**Four-wheel coding robot for school kits**

**Who needs it and why**
- We supply coding kits to a large school distributor that reopens our price every year.
- Pupils aged eight and up build a small robot car, program it to drive and steer, and take it apart for the next class.

**Volume and cost**
- 20,000 a year.
- Complete cost, with tools spread over two years, at most EUR 25.

**What it must do**
- Drive at 0.3 m/s or more on a level floor, and climb a slope of 1 in 10.
- Turn right round inside a 450 mm circle, measured over everything that sticks out.
- Cross mat joints 3 mm high.
- Sense obstacles ahead.
- Show simple faces and letters that a class can see.

**Size and mass**
- With the wheels straight: at most 140 mm long, 105 mm wide and 135 mm high.
- At most 200 g.

**Handling**
- Children push it along by hand. It must take 20 N downward on the body behind its face.
- Building and rebuilding need no tool beyond a small screwdriver. Wheels go on and off by hand.

**Power**
- One rechargeable lithium cell, 3.7 V.
- A 45-minute lesson on one charge; recharged overnight by USB-C.

**What it must fit**
- HC-SR04 ultrasonic module, which we stock: board 45 x 20 mm, two 16 mm cans 26 mm apart.
- Servos in the kit fit children's building bricks: 8 mm grid, 4.8 mm studs and cross axles.
- Lesson accessories: two three-pin servo plugs and jumper wires at 2.54 mm pitch, and crocodile clips in 3 mm holes at 10 mm pitch.

**Environment and standards**
- Indoors, on tables and classroom floors.
- Toy safety to EN 71-1 and EN IEC 62115.

**Design reasoning**

Two load cases size this robot. The first is its own driving. At the 200 g limit it weighs 1.96 N, so a slope of 1 in 10 asks for about 0.2 N, and rolling drag adds perhaps 0.05 N. The second is the child's hand. At 20 N it is ten times the weight, so the hand sizes the structure and the driving sizes the motors.

**Steering with one servo**

The cheapest way to turn is to fix all four wheels and drive left and right at different speeds. With a wheelbase of 77 mm and about 30 % of the weight on the rear tyres, those tyres must be dragged sideways with 0.8 x 0.59 = 0.47 N. That is 36 N mm about the front axle. Two driven wheels, each 38 mm off centre, would need 0.48 N each, or 0.010 N m on a 43 mm wheel. That is all a small gear motor gives steadily, with nothing left for a slope, so this layout loses.

Car-type steering needs two pivots and a track rod, and a joint in each drive shaft if the same wheels are driven. I choose a turntable instead: the front wheels drive, and the whole rear axle turns under one brick servo. The steering axis lies 49 mm behind the front axle and the rear axle 28 mm behind that. Turning it at a standstill takes 0.8 x 0.59 x 28 = 13 N mm, or 0.013 N m. The servo gives 0.03 steadily and 0.088 stalled.

At 30 degrees of lock the middle of the front axle runs on a radius of (28 + 49 cos 30) / sin 30 = 141 mm. The outer rear tyre sweeps 195 mm, so the circle is 390 mm. Front and rear tyres still pass about 11 mm apart. The servo could turn much further, so the software must hold that limit.

**A board that is also face and chassis**

A housing with a circuit board inside is the usual answer. At EUR 25 I would rather not pay for the housing. The 50 x 80 x 1.6 mm FR4 board stands upright and is the face, with 35 LEDs in a 7 x 5 field for letters and expressions. It is also the front chassis. Laid flat, the same board would hide the display from the class.

Two N20 motors lie across its back. At 50:1 they turn 300 rpm at 6 V, so 185 rpm at 3.7 V, which gives 0.42 m/s on 43 mm wheels. A 100:1 gearbox would halve that and miss the target. The slope needs 0.25 x 21.5 / 2 = 2.7 N mm per motor, about a quarter of the steady rating. The gearboxes stand out past the board's edges into hollow hubs. This keeps the robot 94 mm wide and puts the tyre's middle only 3.1 mm outboard of the gearbox face, so its plain bush sees little bending.

The driver limits each motor to 0.13 A, or 0.05 x 0.13 / 0.36 = 0.018 N m. A sudden full reversal may lift the rear wheels for a moment. By my estimate this limit keeps the robot from falling on its face; a reversal at full speed has to prove it.

**Caging the cell and carrying the back**

The 42 x 30 x 7 mm pouch cell lies across the board's back on a foam pad. Two ribs snap over the board's top and bottom edges, and two cross plates lap the ribs and snap over its sides. Together they shut the cell in. The ribs also have forks 11 mm deep, which take the lower cross plate and the servo plate, screwed together. A hump on each lower prong takes up the play.

All these are flat 2.5 mm shapes, so laser-cut sheet is a real alternative. It can't give keels, closed nut pockets or crush ribs, and at 20,000 sets a year moulds pay. I mould them in ABS in plain two-part tools. Both ribs come from one mould, both cross plates from another. One bracket holds the front motors and the rear axle blocks, and one hub and one tyre serve all four corners.

**A hand on the back**

With 20 N over the steering axis and the wheels straight, the rear wheels carry 20 x 49 / 77 = 12.7 N and the front wheels 7.3 N. The rear wheels push up 28 mm behind the axis and would prise the servo out of its seat. So the servo plate has a skid 17.5 mm behind the axis, 0.3 mm above the axle plate. The push lands there, with 12.7 x 28 / 17.5 = 20 N, and presses the servo into its seat. The price is that about 8 N, and about 10 N at full lock, then pulls the horn down its cross axle, where only crush ribs hold it.

The axle plate has a window just behind the skid. In front of it a strip 5.6 mm wide carries each wheel's 6.4 N at a lever of 30 mm: 190 N mm, or 33 MPa in flat ABS. A rib 4 mm deep under the strip brings that to about 12 MPa in bending; with the twist I estimate 20 MPa. Keels 5 mm deep stiffen the servo plate; I estimate 20 MPa there.

The rear wheels turn on headed steel stub axles in acetal blocks. Each block has the motor's section, so the front bracket clamps it too. The stub ends in the motor's D shape, so the hub fits as well.

**Leads and power**

The servo's case stays on the frame, so no lead crosses the steering joint. Its lead runs down behind the cell, through a clip on each rib and under the board to the header. The lowest point is 4.4 mm above the floor. Motors, cell and sensor have short leads to sockets on the board's back.

The cell holds 0.9 Ah. With every load at its peak, and the LEDs uncapped, it gives 3.6 A, behind a 4 A fuse, and it is rated for a peak of 4.5 A. A 5 V converter feeds LEDs, servos and sensor.

**Building it**

Motors and brackets go on the board first, then the sensor in its split holder, the cell, the ribs and the upper cross plate. The rear half is built aside: axle plate, horn, blocks and wheels, then servo plate, lower cross plate and servo. It is pushed into the forks until its hooks catch the board. The servo is plugged in and the front wheels go on last. Nuts sit pressed in their pockets, so one screwdriver is enough.

**Check against the brief**

- Cost: not costed. The missing housing, the shared mouldings and the stock motors, servo and sensor serve it. Parts, assembly and tools have to be priced before release, with the tools spread over 40,000 robots.
- Speed: met, 0.42 m/s unloaded at 3.7 V and about 0.34 m/s on an almost empty cell at 3.1 V.
- Slope: met by calculation, 0.0027 of 0.010 N m.
- Turning circle: met, 390 mm at full lock.
- Mat joints: met by calculation, as long as no jumper wires are plugged in. There is 4.4 mm under the servo's lead while it sits in its clips, and climbing 3 mm takes 1.37 x 11 / 2 = 7.5 of 10 N mm per motor.
- Obstacles: met for those as tall as the sensor, which looks ahead from 107 mm. Its narrow beam can pass over low things close by. Try it with books and blocks; if it misses them, the holder must tilt it down.
- Display: to be tested from the back of a classroom, with the LED field at its capped brightness.
- Size, wheels straight: met as drawn, 124 x 94 x 120 mm. That leaves 16 mm of length for the cell's case and 15 mm of height for a taller board.
- Mass: 180 g by estimate, without the cell's case or a taller board; to be weighed with them.
- 20 N by hand: to be tested. The plastic stresses are moderate, but the horn's grip is unproven and the back will sag visibly. The servo can't steer while a hand leans on it.
- Rebuilding by hand: to be tested. A hub should go on with about 35 N, but the spread of shaft and bore sizes could make a tight one too hard for a child. When a front wheel is pulled off, only the bracket's friction holds its motor.
- 45-minute lesson: to be tested. It allows 0.9 / 0.75 = 1.2 A on average, which full-white LEDs with everything running would exceed: through a converter of 90 % they alone take 0.55 x 5 / (0.9 x 3.7) = 0.83 A from the cell. So the software must cap the LEDs' brightness at a third, or 0.28 A. The motors at their limit take 0.27 A, and controller and sensor at most 0.47 A, which leaves 0.18 A for servo and speaker. Measured currents have to confirm that level; the face will be paler in a bright classroom.
- Overnight charge: met, 0.9 / 0.28 = 3.2 h plus the taper.
- Sensor and brick servo: both fit as drawn. The 16 mm cans sit 26 mm apart in a 16.2 mm opening, the 4.8 mm studs in 5 mm sockets on the 8 mm grid, and the cross axle in the horn.
- Accessories: partly missed. Jumper wires have an eight-way socket, but its mouth faces down 16.3 mm above the floor. A 14 mm jumper housing ends 2.3 mm up, so its wires drag. The steering servo takes one of the two servo headers. Of the five touch pads only the middle one has a fully open clip hole: the ribs' feet cover part of the next two, and bracket screws fill the outer two. Before release the board needs the jumper socket higher or turned, a third servo header, under the servos' present current limit, and a row of clip holes clear of ribs, screws and hanging plugs. The lower edge is full, so a place for all three has to be worked out, and it may cost a taller board.
- Toy safety: missed. The pouch cell is caged but has no case of its own. Pupils who take the robot apart lay the cell bare beside a screwdriver, so before release it must get a hard case that they can't open. Its room behind the board has to be worked out: walls of 1 mm add 2 mm of depth, and only 1.1 mm is free between cell and radio module, so ribs and cross plates may have to grow. The whole robot is then still to be tested, and the cell in its case is the point I would test first.

The changes due before release to cell and board aren't in the model yet: it still has the cell without a hard case, the low jumper socket, two servo headers and the partly blocked clip holes.

One more compromise: the axle plate's tail has sockets for a spare brick servo's rear studs only. The strip at its front studs carries the wheels' load, with the skid above it and the rib below, so that servo can't be seated from either side. Before release the seat must move clear of the strip, or its window and sockets be closed.

design.py (build123d, millimetres) builds the pieces and their assembly, and ends with product, the parts list, where each made piece names the folder of its shop programs. Its other words: bodies: what moves as one, the first standing still; joins: how the copies of a body hold; joints: a tree, each at 0 in the pose drawn; rolls: how it runs on the floor; cables: drawn only; order: each copy with the way it comes from, and how far; show: about six seconds of the product at work; along: threaded on before the wire is fixed; yearly: how many are made in a year; spec: the ratings, loads, sizes and flows of such a product; drives: what moves each axis. Part 1 of 2:

FILE: design.py
"""Four-wheel coding robot: an upright controller board on two driven wheels, and a servo that steers the rear axle."""
import math

from build123d import *


# ---- Axes. The robot drives toward -y; the front axle lies along x at y = 0.
WHEEL_D, WHEEL_W = 43, 18
AXLE_Z = WHEEL_D / 2
STEER_Y = 49  # front axle to steering axis
TRAIL = 28  # steering axis to rear axle
STEER, LOCK = 17, 30  # steering angle as drawn, and its limit each way
WHEEL_ANGLES = (20, -54, 35, -160)  # where each shaft's flat stands
HEADER_PITCH, HEADER_PIN = 2.54, 0.64

# ---- M2 screws (ISO 7045), each with a nylon locking patch, and nuts (ISO 4032)
SCREW_D, SCREW_L, SCREW_HEAD_D, SCREW_HEAD_H, SCREW_HOLE = 2, 6, 4, 1.6, 2.2
SMALL_HEAD_D, SMALL_HEAD_H = 3.5, 1.3  # JIS B 1111, at the brackets
NUT_AF, NUT_H, NUT_POCKET, NUT_FLOOR, PLATE_FLOOR = 4, 1.6, 4.1, 1.5, 1  # what is left under a nut in an ear or arm, and in a plate

# ---- N20 gear motor
MOTOR_W, MOTOR_H = 12, 10
GEARBOX_L, GEARBOX_PLATE, GEARBOX_MID = 9, 0.8, 5.2
GEARBOX_POSTS, GEARBOX_PINS, GEARBOX_TAPS = (4.5, -3.5), (3.6, 1.4), 9
CAN_L, CAP_L, TAG_L, TAG_PITCH = 15, 1.2, 2, 7
SHAFT_D, SHAFT_FLAT, SHAFT_L, SHAFT_ROUND = 3, 2.5, 9.3, 1
DIMPLE_L, DIMPLE_W, DIMPLE_DEEP, DIMPLE_PITCH = 5, 0.8, 0.3, 4  # the can's magnet stops; nothing engages them
GEARBOX_X = 34.8  # centre line to the gearbox's front

# ---- Controller board. Its own frame: x across, y up from the lower edge, z out of the face.
BOARD_W, BOARD_H, BOARD_T, BOARD_R = 50, 80, 1.6, 5
BOARD_Z = 9  # lower edge above the floor
BOARD_BACK = -MOTOR_H / 2
BOARD_FACE = BOARD_BACK - BOARD_T
BOARD_AXLE = AXLE_Z - BOARD_Z
LED_COLUMNS, LED_ROWS, LED_PITCH, LED_Y = 7, 5, 5, 49
BUTTON_X, BUTTON_Y = 21, 43.5
TOUCH_PITCH, TOUCH_HOLE, TOUCH_Y = 10, 3, 3.5
EYELET_D, EYELET_X, EYELET_Y = 0.7, 1.1, 1.3  # a small wire hole in the foot of each touch pad
SOUND_Y, SOUND_HOLE, SOUND_RINGS = 25, 0.7, ((1, 3), (2.9, 8))  # ring radius, holes
HOLDER_SCREW_X, HOLDER_SCREW_Y = 8, 72
HEADER_X, HEADER_Y, HEADER_TAIL, HEADER_BAR, HEADER_REACH = 14.6, 15.8, 4, 2.5, 6  # y: the edge that the tails leave
HEADER_RISE = 3.5  # the servo headers are of the elevated kind, so that a plug passes over screw and hook
PORT_WAYS, PORT_L = 8, 8.5
RADIO_L, RADIO_W, RADIO_H, RADIO_BASE, RADIO_AERIAL = 25.5, 18, 3.1, 0.8, 6.2  # ESP32-WROOM-32E
RADIO_X, RADIO_Y = (RADIO_L - BOARD_W) / 2, 58.5  # its aerial lies at the edge that is free of cell, USB socket and button
SPEAKER_L, SPEAKER_W, SPEAKER_H = 15, 10, 3.4
SOCKET_PITCH, SOCKET_T, SOCKET_H, SOCKET_WALL, SOCKET_FLOOR, PLUG_PROUD = 1.25, 3.2, 4.5, 0.5, 1.2, 1.3
MOTOR_SOCKET_X, SENSOR_SOCKET_X, SENSOR_SOCKET_Y = 3.2, 5.5, 65.5  # the sensor's socket
POWER_PITCH, POWER_W, POWER_L, POWER_H, POWER_X, POWER_Y = 2, 7, 5, 2.6, -21, 37.5  # the cell's low side-entry socket
USB_Y = 56

# ---- Moulded plates
PLATE, PLATE_EDGE, DRAFT = 2.5, 0.35, 1
PLAY, CATCH_PLAY = 0.1, 0.2  # on each side of a lap; under a hook, for a board at its thickest
BITE, HAND_BITE, CRUSH_R = 0.1, 0.05, 0.3  # on each side of a nut, and of what a child presses home; the ribs that yield by it
BARB, HOOK_Y, HOOK_W = 0.7, -8.6, 2.5  # catch depth, tip and width of the hooks round the board
CAGE_Y, LAP_Y, SPINE_Y, SHIN_Y = 6.2, 11, 12.5, 10.5  # inner edge of ribs and cross plates, floor of their laps, back of the ribs above and below the fork
RIB_X, RIB_NECK_Y, RIB_BRIDGE_Y, RIB_FOOT = 11.5, 2, -1.5, 3.5
RIB_POST, RIB_STEP = (29.5, 35), (70, 77)  # heights of the middle foot, and of the step above the cell
FORK_Y, FORK_PRONG, FORK_ROOT = 22, 3, 8  # the fork that takes the servo plate: its tip, and its prongs' depth at tip and root
JAW_Y, JAW_TIP, JAW_BITE = 17.5, 20.5, 0.07  # a hump on the lower prong springs the plates against the upper one
CLIP_Z, CLIP_H, CLIP_SLOT, CLIP_MOUTH, CLIP_T = 12, 4.2, 1.4, 1, 1.6  # a clip on each rib holds the servo's lead
CROSS_Z = (32.5, 51)  # undersides of the two cross plates
CROSS_BACK_Y, CROSS_WAIST_Y, SHOULDER_Y, SHOULDER_X = 9.8, 11.5, 16, (4.5, 17)
PIP_D, PIP_H, PIP_Y = 1.6, 2.2, -5.5
MARK_D, MARK_DEEP, MARK_AT = 2.4, 0.1, (23.5, 7.8)  # ejector marks
STOP_W, STOP_Y = 2.2, 1.7  # the finger that stops the cell's lead end
TONGUE_SCREW = (7.3, 12.8)
TONGUE_X, TONGUE_Y = 14.5, 23
KEEL_X, KEEL_T, KEEL_H, SOLE_T = -4, 1.8, 5, 0.7  # ribs under the servo plate, and the sole that thickens the floor of its sockets
SKID_Y, SKID_W, SKID_L, SKID_GAP = 17.5, 5.6, 3, 0.3  # the servo plate's foot over the axle plate, behind the steering axis
DECK_Z = CROSS_Z[0] + 2 * PLATE  # top of the servo plate
DECK_L, DECK_W = 43.6, 22
AXLE_PLATE_Z = AXLE_Z + MOTOR_H / 2  # underside
AXLE_PLATE_W, AXLE_PLATE_L = 49, 28
TAIL_W, TAIL_Y, WINDOW_Y, VENT = 26, 25, 3.8, (11.5, 9)  # measured back from the rear axle
WINDOW_R = 0.8  # the window's front corners
BEAM_Y, BEAM_L, BEAM_TIP_L, BEAM_T, BEAM_H = 18.2, 31, 16, 1.8, 4  # a rib under the axle plate, below the skid, carries the wheels' load past the window
NECK_W, HEAD_W, HEAD_Y = 14, 30, (-6.5, 3.5)

# ---- Brick servo, upside down: its lugs lie on z = 0, its output points down
GRID, STUD_D, STUD_H, BRICK_H = 8, 4.8, 1.7, 9.6
SERVO_L, SERVO_BODY_L, SERVO_W, SERVO_H, SERVO_GEARS_H = 40, 24, 16, 34.4, 5.9
SERVO_OFFSET = -4  # case centre from the output's axis
SERVO_RIM, SERVO_PANEL, SERVO_SEAM, SERVO_LEAD = 1.2, 0.5, 0.2, (-2.5, 11.8)
WELL_D, WELL_DEEP, WELL_INSET = 2.6, 2.6, 1.8  # for the case screws
STUD_SOCKET = STUD_D + 2 * PLAY
SERVO_WINDOW = (SERVO_BODY_L + 0.4, SERVO_W + 0.4)
CROSS_AXLE, CROSS_AXLE_ARM, COLLAR_D, COLLAR_H = 4.8, 1.8, 7, 0.6
WELLS = [(SERVO_OFFSET + s * (SERVO_BODY_L / 2 - WELL_INSET), SERVO_W / 2 - WELL_INSET) for s in (-1, 1)]
STUDS = [(SERVO_OFFSET + i * 2 * GRID, j * GRID / 2) for i in (-1, 1) for j in (-1, 1)]
HORN_D, HORN_L, HORN_W, HORN_T, HORN_H, HORN_SCREW_X = 7.6, 21, 6.4, 3.2, 8.5, 7
HORN_PLAY, HORN_RIB_L, HORN_RIB_X = 0.06, 2.4, 1.7
HORN_TOP = DECK_Z - SERVO_GEARS_H - COLLAR_H - AXLE_PLATE_Z  # hub above the arms

# ---- Bracket, hub, tyre and rear axle
BRACKET_X, BRACKET_PITCH = 20, 18
BRACKET_W, BRACKET_L, BRACKET_WALL, EAR_D, EAR_H = 11.4, 15.4, 1.5, 7.4, 4.2
EAR_GAP = 0.2  # under the ears: the screws draw it shut and so clamp the can
ROOF_RIB_L, ROOF_RIB_H, ROOF_RIB_PITCH = 1.5, 0.07, 5.6  # two crush ribs under the roof keep a thin can clamped
SHAFT_X = GEARBOX_X + SHAFT_L  # tip
HUB_X = SHAFT_X + 0.5  # outer face: the tyre runs 1.4 clear of the cross plate
HUB_D, HUB_W, HUB_WALL = 32, 13.4, 1.7
BOSS_D, BOSS_L = 5.2, HUB_X - GEARBOX_X - SHAFT_ROUND  # it seats on the end of the shaft's flat
BOSS_GRIP, BOSS_BITE, BOSS_RELIEF = (1.2, 3.7, 5), 0.01, 0.06  # lead-in, land and ramp end so far from the tip; on flat and crown; at the sides
BOSS_CROWN = 50  # degrees of the bore that bear opposite the flat
BOSS_RIB_L, BOSS_RIB_END, BOSS_RIB_ANGLE = 1.3, 2.8, 40  # a crush rib on each side of the crown: its end from the tip, and its degrees from the crown
HUB_TEETH, HUB_TOOTH_W, HUB_TOOTH_R, HUB_TOOTH_PROUD = 12, 3.2, 12.2, 1.9
LIP_D, LIP_T = 28, (WHEEL_W - HUB_W) / 2
SHOULDER_R, CROWN = 2.6, 0.7
CHAMBER_D, CHAMBER_W, CHAMBER_RIB, STRETCH = 36.6, 4.6, 1.6, 0.7  # air chambers inside the tyre
GROOVES, GROOVE_W, GROOVE_DEEP, GROOVE_WAVE, TIE_W, TIE_DEEP = 20, 2.3, 1.8, 1.2, 0.9, 0.6
BLOCK_BORE, BLOCK_D, BLOCK_WEB, BLOCK_WEB_W, BLOCK_NOSE = SHAFT_D + 0.2, 6.4, 2, 10.5, 35.5
BLOCK_W, BLOCK_FLANGE, BLOCK_COLLAR = 13, 1.5, 1.2
BLOCK_END = BRACKET_W / 2 + PLAY + BLOCK_COLLAR  # from the bracket's middle
STUB_HEAD_D, STUB_HEAD_H, STUB_PLAY = 5, 1.2, 0.2
STUB_X = BRACKET_X - BLOCK_END - STUB_PLAY
ANVIL_T, ANVIL_W, ANVIL_H = 2.4, 12, 6.5  # the stop behind each stub axle's head

# ---- HC-SR04 sensor, its holder, and the cell
SENSOR_Z, SENSOR_L, SENSOR_W, SENSOR_T, SENSOR_HOLES = 107, 45, 20, 1.6, (40, 16.5)
EYE_D, EYE_L, EYE_PITCH, EYE_WALL, EYE_RIM, MESH_PITCH = 16, 12, 26, 0.5, 1.5, 1.2
CRYSTAL_UP, SENSOR_PINS_DOWN, SENSOR_PINS_BACK = 7.7, 6.8, 3.8
HOLDER_W, HOLDER_H, HOLDER_R, HOLDER_DROP = 51, 28, 5, 0.6
HOLDER_WINDOW_UP, HOLDER_SLIT, TAB_W, TAB_Z = 10.3, 1.6, 20, 77.5
TAB_EAR_W, TAB_EAR_Z = 23, 84  # the tab is wider round its nuts
JAW_R, JAW_ANGLE, JAW_SPRING = 1.5, 35, 0.2  # two low pips seat each can, and spring the holder's side so far
JUMPER_L = 14  # crimp housings at 2.54 pitch
CELL_L, CELL_W, CELL_T, CELL_TAPE, CELL_X, CELL_Z = 42, 30, 7, 4, 3, 54
CELL_PLAY = 0.3  # to the ribs' ledges and the cross plate's finger
PAD_L, PAD_W, PAD_T, PAD_R = 24, 7, 6, 2  # foam under the cell's middle, squeezed to 4.2 (4.7 by the thinnest cell)
CELL_Y = CAGE_Y - CELL_T

UP = (Align.CENTER, Align.CENTER, Align.MIN)
DOWN = (Align.CENTER, Align.CENTER, Align.MAX)


def outline(corners):
    """A closed outline through corners (x, y, radius)."""
    with BuildSketch() as sketch:
        Polygon(*[(x, y) for x, y, _ in corners], align=None)
        for x, y, radius in corners:
            if radius:
                fillet(sketch.vertices().sort_by_distance((x, y, 0))[0], radius)
    return sketch.sketch if sketch.face().normal_at().Z > 0 else Sketch([-sketch.face()])


def both_sides(half):
    """The corners of the +x half, followed by their mirror image."""
    return half + [(-x, y, radius) for x, y, radius in reversed(half)]


def rim_edges(part):
    """The edges of a plate's two faces."""
    faces = part.faces().sort_by(Axis.Z)
    return faces[0].edges() + faces[-1].edges()


def can_section(less=0.0):
    """The N20 can: a circle with two flats."""
    with BuildSketch() as sketch:
        Circle((MOTOR_W - less) / 2)
        Rectangle(2 * MOTOR_W, MOTOR_H, mode=Mode.INTERSECT)
    return sketch.sketch


def hub_bore(bite, relief):
    """The hub's bore for the 3 mm D shaft, with its flat toward +y: tight by bite on flat and crown, and clear by relief at the sides."""
    radius, flat = SHAFT_D / 2 - bite, SHAFT_FLAT - SHAFT_D / 2 - bite
    with BuildSketch() as sketch:
        Circle(SHAFT_D / 2 + relief)
        with Locations((0, -radius * math.cos(math.radians(BOSS_CROWN / 2)))):
            Rectangle(2 * SHAFT_D, SHAFT_D, align=(Align.CENTER, Align.MAX), mode=Mode.SUBTRACT)
        Circle(radius)
        with Locations((0, flat)):
            Rectangle(2 * SHAFT_D, SHAFT_D, align=(Align.CENTER, Align.MIN), mode=Mode.SUBTRACT)
    return sketch.sketch


def cross_section(less=0.0):
    """The brick system's 4.8 cross axle."""
    with BuildSketch() as sketch:
        Rectangle(CROSS_AXLE + 1, CROSS_AXLE_ARM - less)
        Rectangle(CROSS_AXLE_ARM - less, CROSS_AXLE + 1)
        Circle((CROSS_AXLE - less) / 2, mode=Mode.INTERSECT)
    return sketch.sketch


def crush_rib(length):
    """A thin upright rib that yields to what is pressed past it on either side in x; its upper end is the lead-in."""
    with BuildPart() as rib:
        with BuildSketch(Plane.XZ):
            Polygon((-2 * CRUSH_R, 0), (2 * CRUSH_R, 0), (2 * CRUSH_R, length - 1), (0, length), (-2 * CRUSH_R, length - 1), align=None)
        extrude(amount=2 * CRUSH_R, both=True)
        Cylinder(CRUSH_R, length, align=UP, mode=Mode.INTERSECT)
    return rib.part


def nut_pocket(depth, outward=0.0):
    """The room of an M2 nut's pocket, from its floor up, with flats toward y and its play moved outward along y. Three crush ribs keep the nut in it."""
    with BuildPart() as pocket:
        with BuildSketch(), Locations((0, outward)):
            RegularPolygon(NUT_POCKET / 2, 6, major_radius=False)
        extrude(amount=depth, taper=-DRAFT / 2)
        with PolarLocations(NUT_AF / 2 - BITE + CRUSH_R, 3, start_angle=90):
            add(crush_rib(PLATE - PLATE_FLOOR - PLAY), mode=Mode.SUBTRACT)
    return pocket.part


def toothed(radius, teeth):
    """A small gear of the bought gearbox."""
    with BuildSketch() as sketch:
        Circle(radius - 0.3)
        with PolarLocations(radius - 0.25, teeth):
            Rectangle(0.5, 0.3)
    return sketch.sketch


# ======== Made pieces

def board_holes():
    """(x, y, diameter) of the screw, clip, sound and wire holes."""
    screws = [(s * BRACKET_X, BOARD_AXLE + k * BRACKET_PITCH / 2, SCREW_HOLE) for s in (-1, 1) for k in (-1, 1)]
    screws += [(s * HOLDER_SCREW_X, HOLDER_SCREW_Y, SCREW_HOLE) for s in (-1, 1)]
    clips = [(k * TOUCH_PITCH, TOUCH_Y, TOUCH_HOLE) for k in (-1, 0, 1)]
    sound = [(r * math.sin(k * math.tau / n), SOUND_Y + r * math.cos(k * math.tau / n), SOUND_HOLE) for r, n in SOUND_RINGS for k in range(n)]
    eyelets = [(k * TOUCH_PITCH + EYELET_X, EYELET_Y, EYELET_D) for k in range(-2, 3)]
    return screws, clips, sound, eyelets


def make_board():
    with BuildPart() as board:
        with BuildSketch():
            RectangleRounded(BOARD_W, BOARD_H, BOARD_R, align=(Align.CENTER, Align.MIN))
            for x, y, d in sum(board_holes(), []):
                with Locations((x, y)):
                    Circle(d / 2, mode=Mode.SUBTRACT)
        extrude(amount=BOARD_T)
    return board.part


def hook(edge, out):
    """Corners (y, across, radius) of a hook round the board's edge, from its back to its throat; its lead-in is 30 degrees."""
    throat, catch = edge + out * PLAY, BOARD_FACE - CATCH_PLAY
    return [(HOOK_Y, edge + out * HOOK_W, 1.2), (HOOK_Y, edge, 0.5), (HOOK_Y + 1.2, edge - out * BARB, 0.4), (catch, edge - out * BARB, 0), (catch, throat, 0)]


def make_rib():
    """Drawn in the robot's y and z."""
    low, high = BOARD_Z, BOARD_Z + BOARD_H
    fork_low, fork_floor, hump = CROSS_Z[0] - PLAY, LAP_Y - PLAY, CROSS_Z[0] + JAW_BITE
    lap_low, lap_high = CROSS_Z[1] - PLAY, CROSS_Z[1] + PLATE + PLAY
    cell_low, cell_high = (CELL_Z + s * (CELL_W / 2 + CELL_PLAY) for s in (-1, 1))
    slot, mouth, finger, lip = SHIN_Y + CLIP_SLOT, SHIN_Y + CLIP_MOUTH, SHIN_Y + CLIP_SLOT + CLIP_T, CLIP_Z + CLIP_H
    clip = [(finger, low - HOOK_W, 5), (finger, lip + 1.6, 0.5), (slot + 0.3, lip + 1.6, 0), (mouth, lip + 0.4, 0), (slot, lip, 0), (slot, CLIP_Z, 0.6), (SHIN_Y, CLIP_Z, 0.6)]
    fork = [(SHIN_Y, fork_low - FORK_ROOT, 3), (JAW_TIP, fork_low - FORK_PRONG, 1.2), (JAW_TIP, fork_low - 0.4, 0.6), (JAW_Y + 0.5, hump, 0), (JAW_Y - 0.5, hump, 0), (JAW_Y - 2, fork_low, 0),
            (fork_floor, fork_low, 0.6), (fork_floor, DECK_Z, 0.6), (FORK_Y, DECK_Z, 0.8), (FORK_Y, DECK_Z + FORK_PRONG, 1.2), (SPINE_Y, DECK_Z + FORK_ROOT, 3)]
    back = [(SPINE_Y, lap_low, 0.6), (LAP_Y, lap_low, 0.4), (LAP_Y, lap_high, 0.4), (SPINE_Y, lap_high, 0.6),
            (SPINE_Y, RIB_STEP[0] + 2.5, 4), (RIB_NECK_Y, RIB_STEP[1], 3), (RIB_NECK_Y, high + HOOK_W, 2.5)]
    inner = [(BOARD_BACK, high + PLAY, 0), (BOARD_BACK, high - RIB_FOOT, 0.6), (RIB_BRIDGE_Y, high - RIB_FOOT - 1, 1), (RIB_BRIDGE_Y, cell_high, 1.5), (CAGE_Y, cell_high, 2),
             (CAGE_Y, cell_low, 2), (CELL_Y, cell_low, 1.5), (BOARD_BACK, RIB_POST[1], 0.8), (BOARD_BACK, RIB_POST[0], 0.8), (CAGE_Y, RIB_POST[0] - 1, 1.5),
             (CAGE_Y, low + RIB_FOOT + 2, 1.5), (BOARD_BACK, low + RIB_FOOT, 0.8), (BOARD_BACK, low - PLAY, 0)]
    with BuildPart() as rib:
        extrude(outline(clip + fork + back + hook(high, 1) + inner + hook(low, -1)[::-1]), amount=PLATE)
        fillet(rim_edges(rib), PLATE_EDGE)
    return rib.part


def make_cross_plate():
    """The cell lies between its finger and the far arm."""
    edge, (inner, outer), stop = BOARD_W / 2, SHOULDER_X, CELL_X - CELL_L / 2 - CELL_PLAY
    slot = RIB_X - PLATE / 2 - PLAY, RIB_X + PLATE / 2 + PLAY
    arm = [(x, y, radius) for y, x, radius in hook(edge, 1)[::-1]]
    half = [(slot[0], CAGE_Y, 0.6), (slot[0], LAP_Y, 0), (slot[1], LAP_Y, 0), (slot[1], CAGE_Y, 0.6), (edge + PLAY, CAGE_Y, 2), *arm,
            (edge + HOOK_W, CROSS_BACK_Y, 4), (outer, CROSS_BACK_Y, 1.5), (outer, SHOULDER_Y, 2), (inner, SHOULDER_Y, 1), (inner - 1, CROSS_WAIST_Y, 1)]
    finger = [(stop - STOP_W, CAGE_Y, 1), (stop - STOP_W, STOP_Y, 0.8), (stop, STOP_Y, 0.8), (stop, CAGE_Y, 0.5)]
    corners = both_sides(half)
    with BuildPart() as plate:
        extrude(outline(corners[:-4] + finger + corners[-4:]), amount=PLATE)
        fillet(rim_edges(plate), PLATE_EDGE)
        with Locations(*[(s * TONGUE_SCREW[0], TONGUE_SCREW[1], PLATE) for s in (-1, 1)]):
            Hole(SCREW_HOLE / 2)
        with Locations(*[(s * MARK_AT[0], MARK_AT[1], PLATE) for s in (-1, 1)]):
            Hole(MARK_D / 2, MARK_DEEP)
        with Locations(*[(s * (edge + (PLAY + HOOK_W) / 2), PIP_Y, PLATE) for s in (-1, 1)]):
            Cone(PIP_D / 2, PIP_D / 2 - 0.1, PIP_H, align=UP)  # thumb pips that spread the hooks
        fillet(plate.edges().group_by(Axis.Z)[-1], 0.5)
    return plate.part


def make_servo_plate():
    """The steering axis is its origin. It is trapped between the servo's lugs and the axle plate: a push under the rear wheels meets the skid, and presses the servo into its seat."""
    left, right, side = SERVO_OFFSET - DECK_L / 2, SERVO_OFFSET + DECK_L / 2, DECK_W / 2
    neck, heel, drop = RIB_X - PLATE / 2 - PLAY, SKID_Y + SKID_L / 2 + 1, DECK_Z - AXLE_PLATE_Z - 2 * PLATE - SKID_GAP
    shoulder, fork = SHOULDER_Y + 0.3 - STEER_Y, FORK_Y - STEER_Y
    near, sill = SERVO_OFFSET - (SERVO_WINDOW[0] + KEEL_T) / 2 - 0.2, (SERVO_WINDOW[1] + KEEL_T) / 2 + 0.2  # keels beside the window
    far = HORN_SCREW_X + (SCREW_HEAD_D + KEEL_T) / 2 + 0.5  # the deep keel passes outside the horn's screws
    tongue = [(neck, TONGUE_Y - STEER_Y, 2), (TONGUE_X, TONGUE_Y - STEER_Y, 2), (TONGUE_X, LAP_Y - STEER_Y, 0.8), (neck, LAP_Y - STEER_Y, 0), (neck, CAGE_Y - STEER_Y, 1)]
    tail = [(left + GRID / 2, side, 3), (-SKID_W, heel, 3), (SKID_W, heel, 3), (right, side, 3)]
    corners = [(left, -side, 2.5), (left, side, 2.5), *tail, (right, -side, 2.5)]
    corners += [(neck, -side - GRID, 5), *both_sides(tongue), (-neck, -side, 3)]  # the wider root carries the load past the window
    deep = [[(KEEL_X + GRID, shoulder + 1), (far, -side - GRID / 2), (far, sill), (0, SKID_Y), (KEEL_X, sill), (far, sill)]]
    low = [[(KEEL_X, shoulder + 1), (KEEL_X, -sill), (far, -sill)], [(near, GRID / 2 - sill), (near, sill), (KEEL_X, sill)]]
    low += [[(s * RIB_X, shoulder + KEEL_T / 2), (s * RIB_X, fork - KEEL_T / 2)] for s in (-1, 1)]  # for the forks' humps
    with BuildPart() as plate:
        extrude(outline(corners), amount=PLATE)
        with Locations((SERVO_OFFSET, 0)):
            Box(*SERVO_WINDOW, PLATE, align=UP, mode=Mode.SUBTRACT)
        fillet(plate.faces().sort_by(Axis.Z)[-1].edges() + plate.faces().sort_by(Axis.Z)[0].outer_wire().edges(), PLATE_EDGE)
        with BuildSketch(), Locations((SERVO_OFFSET, 0)), GridLocations(4 * GRID, 0, 2, 1):
            RectangleRounded(GRID - 1, SERVO_W, 0.8)
        extrude(amount=-SOLE_T, taper=30)
        for keels, width, height in ((deep, KEEL_T, KEEL_H), (low, KEEL_T - 0.2, PLATE)):
            with BuildSketch():
                for start, end in [leg for keel in keels for leg in zip(keel, keel[1:])]:
                    SlotCenterPoint((Vector(start) + Vector(end)) / 2, end, width)
            extrude(amount=-height, taper=DRAFT)
        with BuildSketch(), Locations((0, SKID_Y)):
            SlotOverall(SKID_W, SKID_L)
        extrude(amount=-drop, taper=DRAFT)
        with BuildSketch(Plane.XY.offset(PLATE)), Locations(*STUDS):
            RectangleRounded(STUD_SOCKET, STUD_SOCKET, 0.9)  # sockets for 4.8 brick studs
        extrude(amount=-STUD_H - PLAY, mode=Mode.SUBTRACT)
        for x, y in STUDS:  # two ribs a socket: those in front grip along y, those behind along x
            with Locations((x, y, PLATE - STUD_H - PLAY)), PolarLocations(STUD_D / 2 - HAND_BITE + CRUSH_R, 2, start_angle=0 if y > 0 else 90):
                add(crush_rib(STUD_H - 0.3))
        with Locations(*[(s * TONGUE_SCREW[0], TONGUE_SCREW[1] - STEER_Y, PLATE_FLOOR) for s in (-1, 1)]):
            add(nut_pocket(PLATE), rotation=(0, 0, 30), mode=Mode.SUBTRACT)
            Hole(SCREW_HOLE / 2)
    return plate.part


def make_axle_plate():
    """The steering axis is its origin; the tail has a spare seat for a brick servo."""
    front, back = TRAIL - AXLE_PLATE_L / 2, TRAIL + AXLE_PLATE_L / 2
    half = [(HEAD_W / 2, HEAD_Y[0], 2), (HEAD_W / 2, HEAD_Y[1], 2), (NECK_W / 2, HEAD_Y[1], 2), (NECK_W / 2, front, 3), (AXLE_PLATE_W / 2, front, 3),
            (AXLE_PLATE_W / 2, back, 3), (TAIL_W / 2, back, 5), (TAIL_W / 2, TRAIL + TAIL_Y, 4)]
    with BuildPart() as plate:
        extrude(outline(both_sides(half)), amount=PLATE)
        with BuildSketch() as openings:
            with Locations((0, TRAIL + WINDOW_Y)):
                Rectangle(*SERVO_WINDOW[::-1])
            fillet(openings.vertices().group_by(Axis.Y)[0], WINDOW_R)
            with Locations((0, TRAIL + WINDOW_Y + 2 * GRID)), GridLocations(GRID, 0, 2, 1):
                RectangleRounded(STUD_SOCKET, STUD_SOCKET, 0.9)
            Circle(HORN_D / 2 + PLAY)
        extrude(amount=PLATE, mode=Mode.SUBTRACT)
        fillet(rim_edges(plate), PLATE_EDGE)
        with Locations((0, TRAIL, PLATE)), GridLocations(2 * BRACKET_X, BRACKET_PITCH, 2, 2):
            Hole(SCREW_HOLE / 2)
        with Locations((-HORN_SCREW_X, 0, PLATE), (HORN_SCREW_X, 0, PLATE), (VENT[0], TRAIL + VENT[1], PLATE)):
            Hole(SCREW_HOLE / 2)
        with BuildSketch(), Locations((0, TRAIL)), GridLocations(2 * (STUB_X - STUB_HEAD_H - STUB_PLAY) - ANVIL_T, 0, 2, 1):
            RectangleRounded(ANVIL_T, ANVIL_W, 0.6)
        extrude(amount=-ANVIL_H, taper=DRAFT)  # they back the stub axles when a wheel is pressed on
        for depth, length in ((0, BEAM_L), (BEAM_H, BEAM_TIP_L)):
            with BuildSketch(Plane.XY.offset(-depth)), Locations((0, BEAM_Y)):
                Rectangle(length, BEAM_T - 2 * depth * math.tan(math.radians(DRAFT)))
        loft()  # the beam; its ends run out into the plate
    return plate.part


def make_sensor_holder():
    """The middle between the cans is its origin; the slit lets the two halves spring onto them."""
    top, bottom = HOLDER_H / 2 - HOLDER_DROP, -HOLDER_H / 2 - HOLDER_DROP
    half = [(TAB_EAR_W / 2, TAB_Z - SENSOR_Z, 2), (TAB_EAR_W / 2, TAB_EAR_Z - SENSOR_Z, 0.8), (TAB_W / 2, TAB_EAR_Z - SENSOR_Z, 0.5),
            (TAB_W / 2, bottom, 0.6), (HOLDER_W / 2, bottom, HOLDER_R), (HOLDER_W / 2, top, HOLDER_R),
            (HOLDER_SLIT / 2, top, 1), (HOLDER_SLIT / 2, HOLDER_WINDOW_UP, 1), (EYE_PITCH / 2, HOLDER_WINDOW_UP, 0.8), (EYE_PITCH / 2, 0, 0)]
    with BuildPart() as holder:
        with BuildSketch():
            add(outline(both_sides(half)))
            SlotCenterToCenter(EYE_PITCH, EYE_D + 2 * PLAY, mode=Mode.SUBTRACT)
        extrude(amount=PLATE)
        fillet(rim_edges(holder), PLATE_EDGE)
        with BuildPart(mode=Mode.PRIVATE) as jaw:
            Cylinder(JAW_R, PLATE - 0.2)
            fillet(jaw.edges().filter_by(GeomType.CIRCLE), 0.6)
        for s in (-1, 1):
            with Locations((s * EYE_PITCH / 2, 0, PLATE / 2)), PolarLocations(EYE_D / 2 - JAW_SPRING + JAW_R, 2, 90 - 90 * s - JAW_ANGLE, 4 * JAW_ANGLE):
                add(jaw.part)
        with Locations(*[(s * HOLDER_SCREW_X, BOARD_Z + HOLDER_SCREW_Y - SENSOR_Z, PLATE - PLATE_FLOOR) for s in (-1, 1)]):
            add(nut_pocket(PLATE), rotation=(0, 180, 30), mode=Mode.SUBTRACT)
            Hole(SCREW_HOLE / 2)
    return holder.part


def bracket_seat():
    """The bracket's opening, seen along the motor: it bears on an N20 can's flat, and clears its round sides."""
    axis, side = MOTOR_H / 2 - EAR_GAP, (MOTOR_W + PLAY) / 2
    with BuildSketch(Plane.YZ) as seat:
        with Locations((0, axis)):
            add(can_section(-PLAY))
        Polygon((-side - 0.05, 0), (side + 0.05, 0), (side, axis), (-side, axis), align=None)
        Rectangle(2 * MOTOR_W, 1, align=(Align.CENTER, Align.MAX), mode=Mode.SUBTRACT)
    return seat.sketch


def make_bracket():
    """The motor lies along x, and the ears' undersides on z = 0. The roof clamps the can, and the corners of the gearbox stop against the end face."""
    height = MOTOR_H - EAR_GAP + BRACKET_WALL
    with BuildPart() as bracket:
        with BuildSketch():
            RectangleRounded(BRACKET_W, BRACKET_L, 0.8)
        extrude(amount=height, taper=DRAFT)
        fillet(bracket.edges().group_by(Axis.Z)[-1], 0.5)
        with BuildSketch():
            SlotCenterToCenter(BRACKET_PITCH, EAR_D, rotation=90)
        extrude(amount=EAR_H, taper=DRAFT)
        extrude(bracket_seat(), amount=BRACKET_W, both=True, mode=Mode.SUBTRACT)
        with Locations((0, 0, height - BRACKET_WALL - ROOF_RIB_H + CRUSH_R)), GridLocations(0, ROOF_RIB_PITCH, 1, 2):
            Cylinder(CRUSH_R, ROOF_RIB_L, rotation=(0, 90, 0))
        with Locations((0, 0, NUT_FLOOR)), PolarLocations(BRACKET_PITCH / 2, 2, start_angle=90):
            add(nut_pocket(height, PLAY / 2), rotation=(0, 0, -90), mode=Mode.SUBTRACT)  # their play lies outward, which spares the seat's wall
        with GridLocations(0, BRACKET_PITCH, 1, 2):
            Hole(SCREW_HOLE / 2)
    return bracket.part


def make_hub():
    """The outer face lies on z = 0, and the cup opens toward -z."""
    radius, lean = HUB_D / 2, HUB_W * math.tan(math.radians(DRAFT * 0.7))
    section = [(0, 0, 0), (0, -BOSS_L, 0), (BOSS_D / 2 - 0.1, -BOSS_L, 0.3), (BOSS_D / 2, -HUB_WALL, 0.6), (radius - HUB_WALL - lean, -HUB_WALL, 0.6),
               (radius - HUB_WALL, -HUB_W, 0), (radius, -HUB_W, 0), (radius - lean, 0, 0.6)]
    with BuildPart() as hub:
        with BuildSketch(Plane.XZ):
            add(outline(section))
        revolve(axis=Axis.Z)
        with BuildSketch(Plane.XY.offset(-HUB_WALL / 2)):
            with PolarLocations(HUB_TOOTH_R, HUB_TEETH):
                Rectangle(radius - HUB_TOOTH_R - HUB_WALL / 2, HUB_TOOTH_W, align=(Align.MIN, Align.CENTER))
        extrude(amount=-(HUB_W + HUB_TOOTH_PROUD - HUB_WALL / 2), taper=DRAFT * 0.6)  # teeth inside the rim
        with BuildSketch(Plane.XZ):
            add(outline([(LIP_D / 2, -HUB_W, 0), (LIP_D / 2 - 0.3, -HUB_W - LIP_T, 0), (radius, -HUB_W - LIP_T, 0), (radius, -HUB_W, 0)]))
        revolve(axis=Axis.Z, mode=Mode.SUBTRACT)  # room for the tyre's inner lip
        with BuildSketch():
            for outer, inner in ((12.4, 11.4), (4, 3)):
                Circle(outer)
                Circle(inner, mode=Mode.SUBTRACT)
            with Locations((0, 5.5)):
                SlotOverall(6, 1, rotation=90)
        extrude(amount=-0.2, mode=Mode.SUBTRACT)  # two rings, and a line that points to the flat
        mouth, grip, slip = (-0.3, 0.4), (BOSS_BITE, BOSS_RELIEF), (-0.05, BOSS_RELIEF + 0.02)
        for height, fit in zip((0, *BOSS_GRIP, BOSS_L), (mouth, grip, grip, slip, slip)):
            with BuildSketch(Plane.XY.offset(height - BOSS_L)):
                add(hub_bore(*fit))
        loft(ruled=True, mode=Mode.SUBTRACT)  # for the 3 mm D shaft: the closed boss springs oval on flat and crown
        with Locations((0, 0, BOSS_RIB_END - BOSS_L)), PolarLocations(SHAFT_D / 2 - BITE + CRUSH_R, 2, 270 - BOSS_RIB_ANGLE, 4 * BOSS_RIB_ANGLE):
            add(crush_rib(BOSS_RIB_L), rotation=(0, 180, 0))  # they press a thin shaft against the flat, and yield to a thick one
    return hub.part


def tyre_section(sunk=0.0):
    """Half of the tyre's outside, across its axis, with the tread lowered by sunk."""
    radius, side = WHEEL_D / 2 - sunk, WHEEL_W / 2
    with BuildSketch(Plane.XZ) as section:
        with BuildLine():
            ThreePointArc((radius - CROWN, -side), (radius, 0), (radius - CROWN, side))
            Polyline((radius - CROWN, side), (LIP_D / 2, side), (LIP_D / 2, -side), (radius - CROWN, -side))
        make_face()
        fillet(section.vertices().group_by(Axis.X)[-1], SHOULDER_R - sunk * 0.6)
    return section.sketch


def make_tyre():
    side, wave = WHEEL_W / 2 + 0.5, GROOVE_WAVE
    with BuildPart(mode=Mode.PRIVATE) as groove:
        with BuildSketch(Plane.YZ.offset(HUB_D / 2)):
            with BuildLine():
                for wall in (-GROOVE_W / 2, GROOVE_W / 2):
                    ThreePointArc((wall, -side), (wall - wave, -side / 2), (wall, 0))
                    ThreePointArc((wall, 0), (wall + wave, side / 2), (wall, side))
                for end in (-side, side):
                    Line((-GROOVE_W / 2, end), (GROOVE_W / 2, end))
            make_face()
        extrude(amount=WHEEL_D / 2 - HUB_D / 2 + 1, dir=(1, 0, 0))
        revolve(tyre_section(GROOVE_DEEP), axis=Axis.Z, mode=Mode.SUBTRACT)
        Cylinder(WHEEL_D / 2 - TIE_DEEP, TIE_W, rotation=(0, 0, 180), mode=Mode.SUBTRACT)  # a tie crosses each groove
    with BuildPart() as tyre:
        revolve(tyre_section(), axis=Axis.Z)
        Cylinder((HUB_D - STRETCH) / 2, HUB_W, mode=Mode.SUBTRACT)  # stretched onto the hub, between two lips
        with BuildSketch(Plane.XZ):
            with Locations((CHAMBER_D / 2, 0)), GridLocations(0, CHAMBER_W + CHAMBER_RIB, 1, 2):
                RectangleRounded(CHAMBER_W, CHAMBER_W, 1, align=(Align.MAX, Align.CENTER))
        revolve(axis=Axis.Z, mode=Mode.SUBTRACT)
        fillet(tyre.edges().filter_by(GeomType.CIRCLE).filter_by(lambda e: abs(e.radius - LIP_D / 2) < 0.01 and abs(e.arc_center.Z) > HUB_W / 2 + 0.1), 0.5)
        with PolarLocations(0, GROOVES, start_angle=180 / GROOVES):
            add(groove.part, mode=Mode.SUBTRACT)
    return tyre.part


def make_horn():
    """. The arms' upper face lies on z = 0."""
    with BuildPart() as horn:
        with BuildSketch():
            SlotOverall(HORN_L, HORN_W)
        extrude(amount=-HORN_T)
        with BuildSketch():
            Circle(HORN_D / 2)
        extrude(amount=HORN_TOP, taper=DRAFT)
        with BuildSketch():
            Circle(HORN_D / 2)
        extrude(amount=HORN_TOP - HORN_H, taper=DRAFT)
        extrude(cross_section(-HORN_PLAY), amount=HORN_H, both=True, mode=Mode.SUBTRACT)  # for the 4.8 cross axle
        with Locations((0, 0, HORN_TOP - 0.3 - HORN_RIB_L)), GridLocations(2 * HORN_RIB_X, CROSS_AXLE_ARM + 2 * (CRUSH_R - HAND_BITE), 2, 2):
            add(crush_rib(HORN_RIB_L), rotation=(0, 0, 90))  # they pinch two arms' flanks, which leaves the steering no backlash
        with Locations((0, 0, HORN_TOP)):
            Cone(CROSS_AXLE / 2 - 0.8, CROSS_AXLE / 2 + 0.2, 0.6, align=DOWN, mode=Mode.SUBTRACT)
        with Locations((0, 0, -NUT_FLOOR)), GridLocations(2 * HORN_SCREW_X, 0, 2, 1):
            add(nut_pocket(HORN_T), rotation=(0, 180, 0), mode=Mode.SUBTRACT)
        with GridLocations(2 * HORN_SCREW_X, 0, 2, 1):
            Hole(SCREW_HOLE / 2)
    return horn.part


def make_axle_block():
    """. It stands in for a motor under a rear bracket: two flanges of the can's section on a tube along x, each with a square collar that stops against the bracket's end."""
    with BuildPart() as block:
        with BuildSketch():
            with GridLocations(2 * BLOCK_END - BLOCK_COLLAR - BLOCK_FLANGE, 0, 2, 1):
                Rectangle(BLOCK_FLANGE + BLOCK_COLLAR, BLOCK_W)
        extrude(amount=MOTOR_H / 2, both=True, taper=DRAFT * 0.6)
        with BuildSketch(Plane.YZ):
            add(can_section())
        extrude(amount=BRACKET_W, both=True, mode=Mode.INTERSECT)
        with BuildSketch():
            with GridLocations(2 * BLOCK_END - BLOCK_COLLAR, 0, 2, 1):
                Rectangle(BLOCK_COLLAR, BLOCK_W)
        extrude(amount=MOTOR_H / 2, both=True, taper=DRAFT * 0.6)
        Box(BRACKET_W, BLOCK_WEB_W, BLOCK_WEB)
        with BuildSketch(Plane.YZ.offset(-BLOCK_END)):
            Circle(BLOCK_D / 2)
        extrude(amount=BLOCK_NOSE - BRACKET_X + BLOCK_END)
        Cylinder(BLOCK_BORE / 2, 2 * BLOCK_NOSE, rotation=(0, 90, 0), mode=Mode.SUBTRACT)
        chamfer(block.edges().filter_by(GeomType.CIRCLE).filter_by(lambda e: abs(e.radius - BLOCK_BORE / 2) < 0.01).sort_by(Axis.X)[0], 0.3)
    return block.part


def stub_profile():
    """Corners (radius, z) of the headed stub axle; the underside of its head lies on z = 0."""
    tip, r = SHAFT_X - STUB_X, SHAFT_D / 2
    return [(0, -STUB_HEAD_H), (STUB_HEAD_D / 2 - 0.3, -STUB_HEAD_H), (STUB_HEAD_D / 2, 0.3 - STUB_HEAD_H), (STUB_HEAD_D / 2, -0.2), (STUB_HEAD_D / 2 - 0.2, 0),
            (r + 0.2, 0), (r, 0.2), (r, tip - 0.3), (r - 0.3, tip), (0, tip)]


def make_stub_axle():
    """. Its end is the N20's 3 mm D shaft."""
    with BuildPart() as axle:
        with BuildSketch(Plane.XZ):
            Polygon(*stub_profile(), align=None)
        revolve(axis=Axis.Z)
        with Locations((0, SHAFT_FLAT - SHAFT_D / 2, GEARBOX_X + SHAFT_ROUND - STUB_X)):
            Box(SHAFT_D, SHAFT_D, SHAFT_L, align=(Align.CENTER, Align.MIN, Align.MIN), mode=Mode.SUBTRACT)
    return axle.part


def make_cell_pad():
    with BuildPart() as pad:
        with BuildSketch():
            RectangleRounded(PAD_L, PAD_W, PAD_R)
        extrude(amount=PAD_T)
    return pad.part


# ======== Bought: N20 gear motor. The gearbox's front lies on z = 0, the shaft points to +z.

def make_gearbox():
    pins = [(s * GEARBOX_PINS[0], s * GEARBOX_PINS[1]) for s in (-1, 1)]
    with BuildPart() as box:
        with BuildSketch(*[Plane.XY.offset(-z) for z in (0, GEARBOX_MID, GEARBOX_L - GEARBOX_PLATE)]):
            RectangleRounded(MOTOR_W, MOTOR_H, 0.6)
            with Locations(*pins):
                Circle(0.4, mode=Mode.SUBTRACT)
        extrude(amount=-GEARBOX_PLATE)
        with Locations(*[(s * GEARBOX_POSTS[0], s * GEARBOX_POSTS[1]) for s in (-1, 1)]):
            Cylinder(1.1, GEARBOX_L, align=DOWN)
        Cylinder(1.95, 0.6, align=UP)  # output bush
        Cylinder(SHAFT_D / 2 + 0.02, 2 * (GEARBOX_MID + GEARBOX_PLATE), mode=Mode.SUBTRACT)
        with GridLocations(GEARBOX_TAPS, 0, 2, 1):
            Cylinder(0.8, GEARBOX_PLATE, align=DOWN, mode=Mode.SUBTRACT)  # M1.6
    return box.part


def make_motor_gear():
    with BuildPart() as gear:
        Cylinder(0.4, GEARBOX_L, align=DOWN)
        for z, width, radius, teeth in ((-1.1, 2.3, 1.3, 9), (-3.4, 1.4, 2.2, 20), (-6.4, 1.4, 2.2, 20)):
            with BuildSketch(Plane.XY.offset(z)):
                add(toothed(radius, teeth))
            extrude(amount=-width)
    return gear.part


def make_motor_shaft():
    with BuildPart() as shaft:
        with BuildSketch(Plane.XY.offset(-GEARBOX_MID - GEARBOX_PLATE)):
            Circle(SHAFT_D / 2)
        extrude(amount=GEARBOX_MID + GEARBOX_PLATE + SHAFT_L)
        chamfer(shaft.edges().sort_by(Axis.Z)[-1], 0.3)
        with Locations((0, SHAFT_FLAT - SHAFT_D / 2, SHAFT_ROUND)):
            Box(SHAFT_D, SHAFT_D, SHAFT_L, align=(Align.CENTER, Align.MIN, Align.MIN), mode=Mode.SUBTRACT)
        with BuildSketch(Plane.XY.offset(-GEARBOX_PLATE - 0.1)):
            add(toothed(2.5, 22))
        extrude(amount=-2.2)
    return shaft.part


def make_motor_can():
    with BuildPart() as can:
        with BuildSketch(Plane.XY.offset(-GEARBOX_L)):
            add(can_section())
        extrude(amount=CAP_L - CAN_L)
        with BuildSketch(Plane.XZ.offset(MOTOR_H / 2), Plane.XZ.offset(DIMPLE_DEEP - MOTOR_H / 2)):
            with Locations((0, -GEARBOX_L - CAN_L / 2)), GridLocations(DIMPLE_PITCH, 0, 2, 1):
                SlotOverall(DIMPLE_L, DIMPLE_W, rotation=90)
        extrude(amount=-DIMPLE_DEEP, mode=Mode.SUBTRACT)
    return can.part


def make_motor_cap():
    with BuildPart() as cap:
        with BuildSketch(Plane.XY.offset(-GEARBOX_L - CAN_L)):
            add(can_section())
        extrude(amount=CAP_L)
        with Locations((0, 0, -GEARBOX_L - CAN_L)):
            Cylinder(2.5, 1, align=DOWN)  # rear bush
    return cap.part


def make_motor_tag():
    with BuildPart() as tag:
        Box(0.3, 1.5, TAG_L, align=DOWN)
    return tag.part


# ======== Bought: brick servo

def make_servo_case():
    top, face = 2 * BRICK_H, Plane.XZ.offset(SERVO_W / 2)
    lugs = (SERVO_OFFSET - 2 * GRID, SERVO_OFFSET + 2 * GRID)
    with BuildPart() as case:
        with Locations((SERVO_OFFSET, 0, 0)):
            Box(SERVO_L, SERVO_W, BRICK_H, align=UP)
            Box(SERVO_BODY_L, SERVO_W, top, align=UP)
            Box(SERVO_BODY_L, SERVO_W, SERVO_GEARS_H, align=DOWN)
        fillet(case.edges().filter_by(Axis.Z).filter_by(lambda e: e.length > BRICK_H - 0.1), 0.3)
        with Locations(*STUDS):
            Cylinder(STUD_D / 2, STUD_H, align=DOWN)
        with Locations((SERVO_OFFSET, 0, top)):
            Box(SERVO_BODY_L - 2 * SERVO_RIM, SERVO_W - 2 * SERVO_RIM, STUD_H, align=DOWN, mode=Mode.SUBTRACT)  # the underside of a brick, with two tubes
            with GridLocations(GRID, 0, 2, 1):
                Cylinder(3.25, STUD_H, align=DOWN)
                Cylinder(STUD_D / 2, 2 * STUD_H, align=DOWN, mode=Mode.SUBTRACT)
            with Locations((0, -SERVO_W / 2)):
                Box(4, 2 * SERVO_RIM, 0.8, align=DOWN, mode=Mode.SUBTRACT)  # lead notch
            with Locations((SERVO_RIM - SERVO_BODY_L / 2, 2.4 - SERVO_W / 2)):
                Cylinder(0.3, 0.3, align=DOWN, mode=Mode.SUBTRACT)  # gate mark
        with Locations(*[(x, y, top) for x, y in WELLS]):
            Cylinder(WELL_D / 2, WELL_DEEP, align=DOWN, mode=Mode.SUBTRACT)
        with BuildSketch(Plane.XY.offset(BRICK_H)), Locations((SERVO_OFFSET, 0)):
            Rectangle(SERVO_BODY_L, SERVO_W)
            Rectangle(SERVO_BODY_L - 2 * SERVO_SEAM, SERVO_W - 2 * SERVO_SEAM, mode=Mode.SUBTRACT)
        extrude(amount=SERVO_SEAM, mode=Mode.SUBTRACT)  # the seam between the shells
        with BuildSketch(face), Locations((SERVO_OFFSET + SERVO_LEAD[0], SERVO_LEAD[1])):
            SlotOverall(3.8, 1.5, rotation=45)
        extrude(amount=-3 * SERVO_PANEL, mode=Mode.SUBTRACT)  # the lead's outlet
        with BuildSketch(face, Plane.XZ.offset(SERVO_PANEL - SERVO_W / 2)):
            with Locations((SERVO_OFFSET, BRICK_H)), GridLocations(7.5, 0, 3, 1):
                Rectangle(6.6, top - 2 * SERVO_RIM)
        extrude(amount=-SERVO_PANEL, mode=Mode.SUBTRACT)  # three panels on each side
        with Locations(*[(x, y, BRICK_H) for x, y in STUDS]):
            Box(STUD_D, STUD_D, 2.4, align=DOWN, mode=Mode.SUBTRACT)
        with Locations(*[(x + math.copysign(0.5, x), 0, 0) for x in lugs]):
            Box(GRID - 1, 1, BRICK_H, align=UP, mode=Mode.SUBTRACT)  # each lug is split
        with Locations(*[(x, 0, GRID / 2) for x in lugs]):
            Cylinder(STUD_D / 2, SERVO_W + 1, rotation=(90, 0, 0), mode=Mode.SUBTRACT)  # 4.8 pin holes, counterbored
            with GridLocations(0, SERVO_W, 1, 2):
                Cylinder(3.1, 1.6, rotation=(90, 0, 0), mode=Mode.SUBTRACT)
        with Locations((0, 0, -SERVO_GEARS_H)):
            Cylinder(COLLAR_D / 2 + 0.03, SERVO_GEARS_H, align=UP, mode=Mode.SUBTRACT)
    return case.part


def make_servo_screws():
    """The heads of the two case screws."""
    with BuildPart() as heads:
        with Locations(*WELLS):
            Cylinder(WELL_D / 2 - 0.1, 0.9, align=UP)
        fillet(heads.edges().group_by(Axis.Z)[-1], 0.4)
        with Locations(*[(x, y, 0.9) for x, y in WELLS]):
            Box(1.4, 0.35, 0.5, align=DOWN, mode=Mode.SUBTRACT)
            Box(0.35, 1.4, 0.5, align=DOWN, mode=Mode.SUBTRACT)
    return heads.part


def make_servo_output():
    with BuildPart() as output:
        Cylinder(COLLAR_D / 2, SERVO_GEARS_H + COLLAR_H, align=DOWN)
        extrude(cross_section(), amount=2 * BRICK_H - SERVO_H)
        chamfer(output.faces().sort_by(Axis.Z)[0].edges().filter_by(GeomType.CIRCLE), 0.3)
    return output.part


# ======== Bought: HC-SR04 sensor. The front of its board lies on z = 0.

def make_sensor_board():
    with BuildPart() as board:
        with BuildSketch():
            with Locations((0, 0.5)):
                Rectangle(SENSOR_L, SENSOR_W)
                with GridLocations(*SENSOR_HOLES, 2, 2):
                    Circle(0.9, mode=Mode.SUBTRACT)
        extrude(amount=-SENSOR_T)
        with Locations((0, 2, -SENSOR_T)), GridLocations(EYE_PITCH / 2 + 1, 0, 3, 1):
            Box(4, 9, 1.5, align=DOWN)  # driver, timer and amplifier
    return board.part


def make_sensor_cans():
    """Transmitter and receiver."""
    outer, inner, mouth = EYE_D / 2, EYE_D / 2 - EYE_WALL, EYE_D / 2 - EYE_RIM
    section = [(0, 0, 0), (outer, 0, 0), (outer, EYE_L, 0.6), (mouth, EYE_L, 0.2), (mouth, EYE_L - EYE_WALL, 0), (inner, EYE_L - EYE_WALL, 0),
               (inner, 2, 0), (1, 2, 0), (1, 5, 0), (3.8, 7.2, 0), (3.5, 7.4, 0), (0, 5.4, 0)]
    with BuildPart(mode=Mode.PRIVATE) as can:
        with BuildSketch(Plane.XZ):
            add(outline(section))
        revolve(axis=Axis.Z)
    with BuildPart() as cans:
        with GridLocations(EYE_PITCH, 0, 2, 1):
            add(can.part)
    return cans.part


def make_sensor_mesh():
    inner, top = EYE_D / 2 - EYE_WALL, EYE_L - EYE_WALL
    with BuildPart() as mesh:
        with Locations((0, 0, top)):
            Cylinder(inner, top - 2, align=DOWN)
        with Locations((0, 0, top - 1)):
            Cylinder(inner - 0.4, top - 3.3, align=DOWN, mode=Mode.SUBTRACT)
            Cylinder(4, top, align=DOWN, mode=Mode.SUBTRACT)
        with Locations((0, 0, top)):
            Cylinder(EYE_D / 2 - EYE_RIM, 0.75, align=DOWN, mode=Mode.SUBTRACT)
        with BuildSketch(Plane.XY.offset(top)):
            with Locations(*[at for at in GridLocations(MESH_PITCH, MESH_PITCH, 11, 11).local_locations if at.position.length < EYE_D / 2 - EYE_RIM - 0.65]):
                Rectangle(MESH_PITCH - 0.3, MESH_PITCH - 0.3)
        extrude(amount=-1, mode=Mode.SUBTRACT)
    return mesh.part


def make_sensor_crystal():
    with BuildPart() as crystal:
        with BuildSketch():
            SlotOverall(11, 4.4)
        extrude(amount=0.6)
        with BuildSketch():
            SlotOverall(10, 3.6)
        extrude(amount=3.4)
        fillet(crystal.edges().group_by(Axis.Z)[-1], 0.5)
    return crystal.part

def make_sensor_pins():
    with BuildPart() as pins:
        with Locations((0, -SENSOR_PINS_DOWN, -SENSOR_T)):
            Box(4 * HEADER_PITCH, HEADER_BAR, HEADER_BAR, align=DOWN)
            with GridLocations(HEADER_PITCH, 0, 4, 1):
                Box(HEADER_PIN, HEADER_PIN, SENSOR_PINS_BACK, align=DOWN)
                with Locations((0, HEADER_PIN / 2, -SENSOR_PINS_BACK)):
                    Box(HEADER_PIN, HEADER_REACH + 2, HEADER_PIN, align=(Align.CENTER, Align.MAX, Align.CENTER))
    return pins.part


# ======== Bought: cell, and what is soldered to the board (each stands on z = 0)

def make_cell():
    with BuildPart() as cell:
        with Locations((CELL_TAPE / 2, 0)):
            Box(CELL_L - CELL_TAPE, CELL_W, CELL_T, align=UP)
        fillet(cell.edges().filter_by(Axis.X), 2)
        fillet(cell.faces().sort_by(Axis.X)[-1].edges(), 0.8)
    return cell.part


def make_cell_tape():
    with BuildPart() as tape:
        with Locations(((CELL_TAPE - CELL_L) / 2, 0, CELL_T / 2)):
            Box(CELL_TAPE, CELL_W - 2, CELL_T - 1.4)
        fillet(tape.edges().filter_by(Axis.X), 1.2)
    return tape.part


def make_radio():
    """The aerial points to -x."""
    with BuildPart() as radio:
        Box(RADIO_L, RADIO_W, RADIO_BASE, align=UP)
        with Locations((RADIO_AERIAL / 2, 0)):
            Box(RADIO_L - RADIO_AERIAL - 1.8, RADIO_W - 2.2, RADIO_H, align=UP)
    return radio.part


def make_speaker():
    with BuildPart() as speaker:
        with BuildSketch():
            SlotOverall(SPEAKER_L, SPEAKER_W)
        extrude(amount=SPEAKER_H - 1.2)
        Cylinder(4, SPEAKER_H, align=UP)  # magnet
        Cylinder(3.8, 0.6, align=UP, mode=Mode.SUBTRACT)  # room before the diaphragm
    return speaker.part


def header_tail(rise):
    """The side of a gull-wing tail that leaves a 2.54 header toward +y at that height."""
    low, high = rise - HEADER_PIN / 2, rise + HEADER_PIN / 2
    with BuildSketch(Plane.YZ) as tail:
        Polygon((0, low), (0.8, low), (1.7, 0), (HEADER_TAIL, 0), (HEADER_TAIL, HEADER_PIN), (2.2, HEADER_PIN), (1.3, high), (0, high), align=None)
    return tail.sketch


def make_header_bar():
    with BuildPart() as bar:
        with BuildSketch():
            with Locations((0, -HEADER_BAR / 2)):
                Rectangle(3 * HEADER_PITCH, HEADER_BAR)
        extrude(amount=HEADER_RISE + 1)
        chamfer(bar.edges().filter_by(Axis.Y), 0.3)
        with Locations((0, 0, HEADER_RISE + 1)), GridLocations(HEADER_PITCH, 0, 2, 1):
            Box(0.5, 2 * HEADER_BAR, 0.5, rotation=(0, 45, 0), mode=Mode.SUBTRACT)  # break-off notches
        with Locations((0, 0, HEADER_RISE)), GridLocations(HEADER_PITCH, 0, 3, 1):
            Box(HEADER_PIN - 0.02, 2 * HEADER_BAR, HEADER_PIN - 0.02, mode=Mode.SUBTRACT)
    return bar.part


def make_header_pin():
    with BuildPart() as pin:
        with Locations((0, 0, HEADER_RISE)):
            Box(HEADER_PIN, HEADER_BAR + HEADER_REACH, HEADER_PIN, align=(Align.CENTER, Align.MAX, Align.CENTER))
        chamfer(pin.faces().sort_by(Axis.Y)[0].edges(), 0.15)
        extrude(header_tail(HEADER_RISE), amount=HEADER_PIN / 2, both=True)
    return pin.part


def make_port():
    with BuildPart() as port:
        Box(PORT_WAYS * HEADER_PITCH + 0.4, PORT_L, HEADER_BAR, align=(Align.CENTER, Align.MAX, Align.MIN))
        with Locations((0, -PORT_L, HEADER_BAR / 2)), GridLocations(HEADER_PITCH, 0, PORT_WAYS, 1):
            Box(1, 2 * HEADER_REACH, 1, mode=Mode.SUBTRACT)
            Box(HEADER_PIN - 0.02, 2 * PORT_L, HEADER_PIN - 0.02, mode=Mode.SUBTRACT)
    return port.part


def make_port_tail():
    with BuildPart() as tail:
        extrude(header_tail(HEADER_BAR / 2), amount=HEADER_PIN / 2, both=True)
        with Locations((0, 0, HEADER_BAR / 2)):
            Box(HEADER_PIN, PORT_L - HEADER_REACH, HEADER_PIN, align=(Align.CENTER, Align.MAX, Align.CENTER))
    return tail.part


def make_jumper(ways):
    """A crimp housing for 0.64 pins at 2.54 pitch: its mouth lies on y = 0, and the wires leave toward -y."""
    with BuildPart() as housing:
        Box(ways * HEADER_PITCH + 0.2, JUMPER_L, HEADER_BAR - 0.1, align=(Align.CENTER, Align.MAX, Align.CENTER))
        chamfer(housing.edges().filter_by(Axis.Y).group_by(Axis.Z)[-1], 0.4)
        with GridLocations(HEADER_PITCH, 0, ways, 1):
            Box(HEADER_PIN - 0.02, 2 * HEADER_REACH + 1, HEADER_PIN - 0.02, mode=Mode.SUBTRACT)
    return housing.part


def make_servo_plug():
    return make_jumper(3)


def make_sensor_jumper():
    return make_jumper(4)


def plug_section(ways, less=0.0):
    """A 1.25 plug with its key."""
    with BuildSketch() as section:
        Rectangle((ways + 0.6) * SOCKET_PITCH - less, SOCKET_T - 2 * SOCKET_WALL - less)
        with Locations((0, SOCKET_T / 4)):
            Rectangle(1 - less, SOCKET_T / 2)
    return section.sketch


def make_socket(ways):
    with BuildPart() as socket:
        Box((ways + 0.6) * SOCKET_PITCH + 2 * SOCKET_WALL, SOCKET_T, SOCKET_H, align=UP)
        with BuildSketch(Plane.XY.offset(SOCKET_FLOOR)):
            add(plug_section(ways, 0.02))
        extrude(amount=SOCKET_H, mode=Mode.SUBTRACT)
    return socket.part


def make_plug(ways):
    with BuildPart() as plug:
        with BuildSketch(Plane.XY.offset(SOCKET_FLOOR)):
            add(plug_section(ways))
        extrude(amount=SOCKET_H - SOCKET_FLOOR + PLUG_PROUD)
    return plug.part


def make_motor_socket():
    return make_socket(2)


def make_motor_plug():
    return make_plug(2)


def make_sensor_socket():
    return make_socket(4)


def make_sensor_plug():
    return make_plug(4)


def power_section(less=0.0):
    """The cell's plug, keyed by two bevels."""
    with BuildSketch(Plane.YZ) as section:
        with Locations((0, POWER_H / 2)):
            Rectangle(POWER_W - 2 * SOCKET_WALL - less, POWER_H - 0.8 - less)
        chamfer(section.vertices().group_by(Axis.Y)[-1], 0.5)
    return section.sketch


def make_cell_socket():
    """Its mouth lies on x = 0 and faces +x."""
    with BuildPart() as socket:
        Box(POWER_L, POWER_W, POWER_H, align=(Align.MAX, Align.CENTER, Align.MIN))
        extrude(power_section(0.02), amount=1 - POWER_L, mode=Mode.SUBTRACT)
    return socket.part


def make_cell_plug():
    with BuildPart() as plug:
        extrude(power_section(), amount=1 - POWER_L)
        extrude(power_section(), amount=PLUG_PROUD)
    return plug.part


# ======== Bought: screws and nuts

def cross_head(part_top):
    """A cross recess below z = part_top."""
    with BuildPart() as recess:
        with Locations((0, 0, part_top)):
            Box(2.2, 0.55, 1.1, align=DOWN)
            Box(0.55, 2.2, 1.1, align=DOWN)
            Cone(0.4, 1.15, 1.1, align=DOWN, mode=Mode.INTERSECT)
    return recess.part
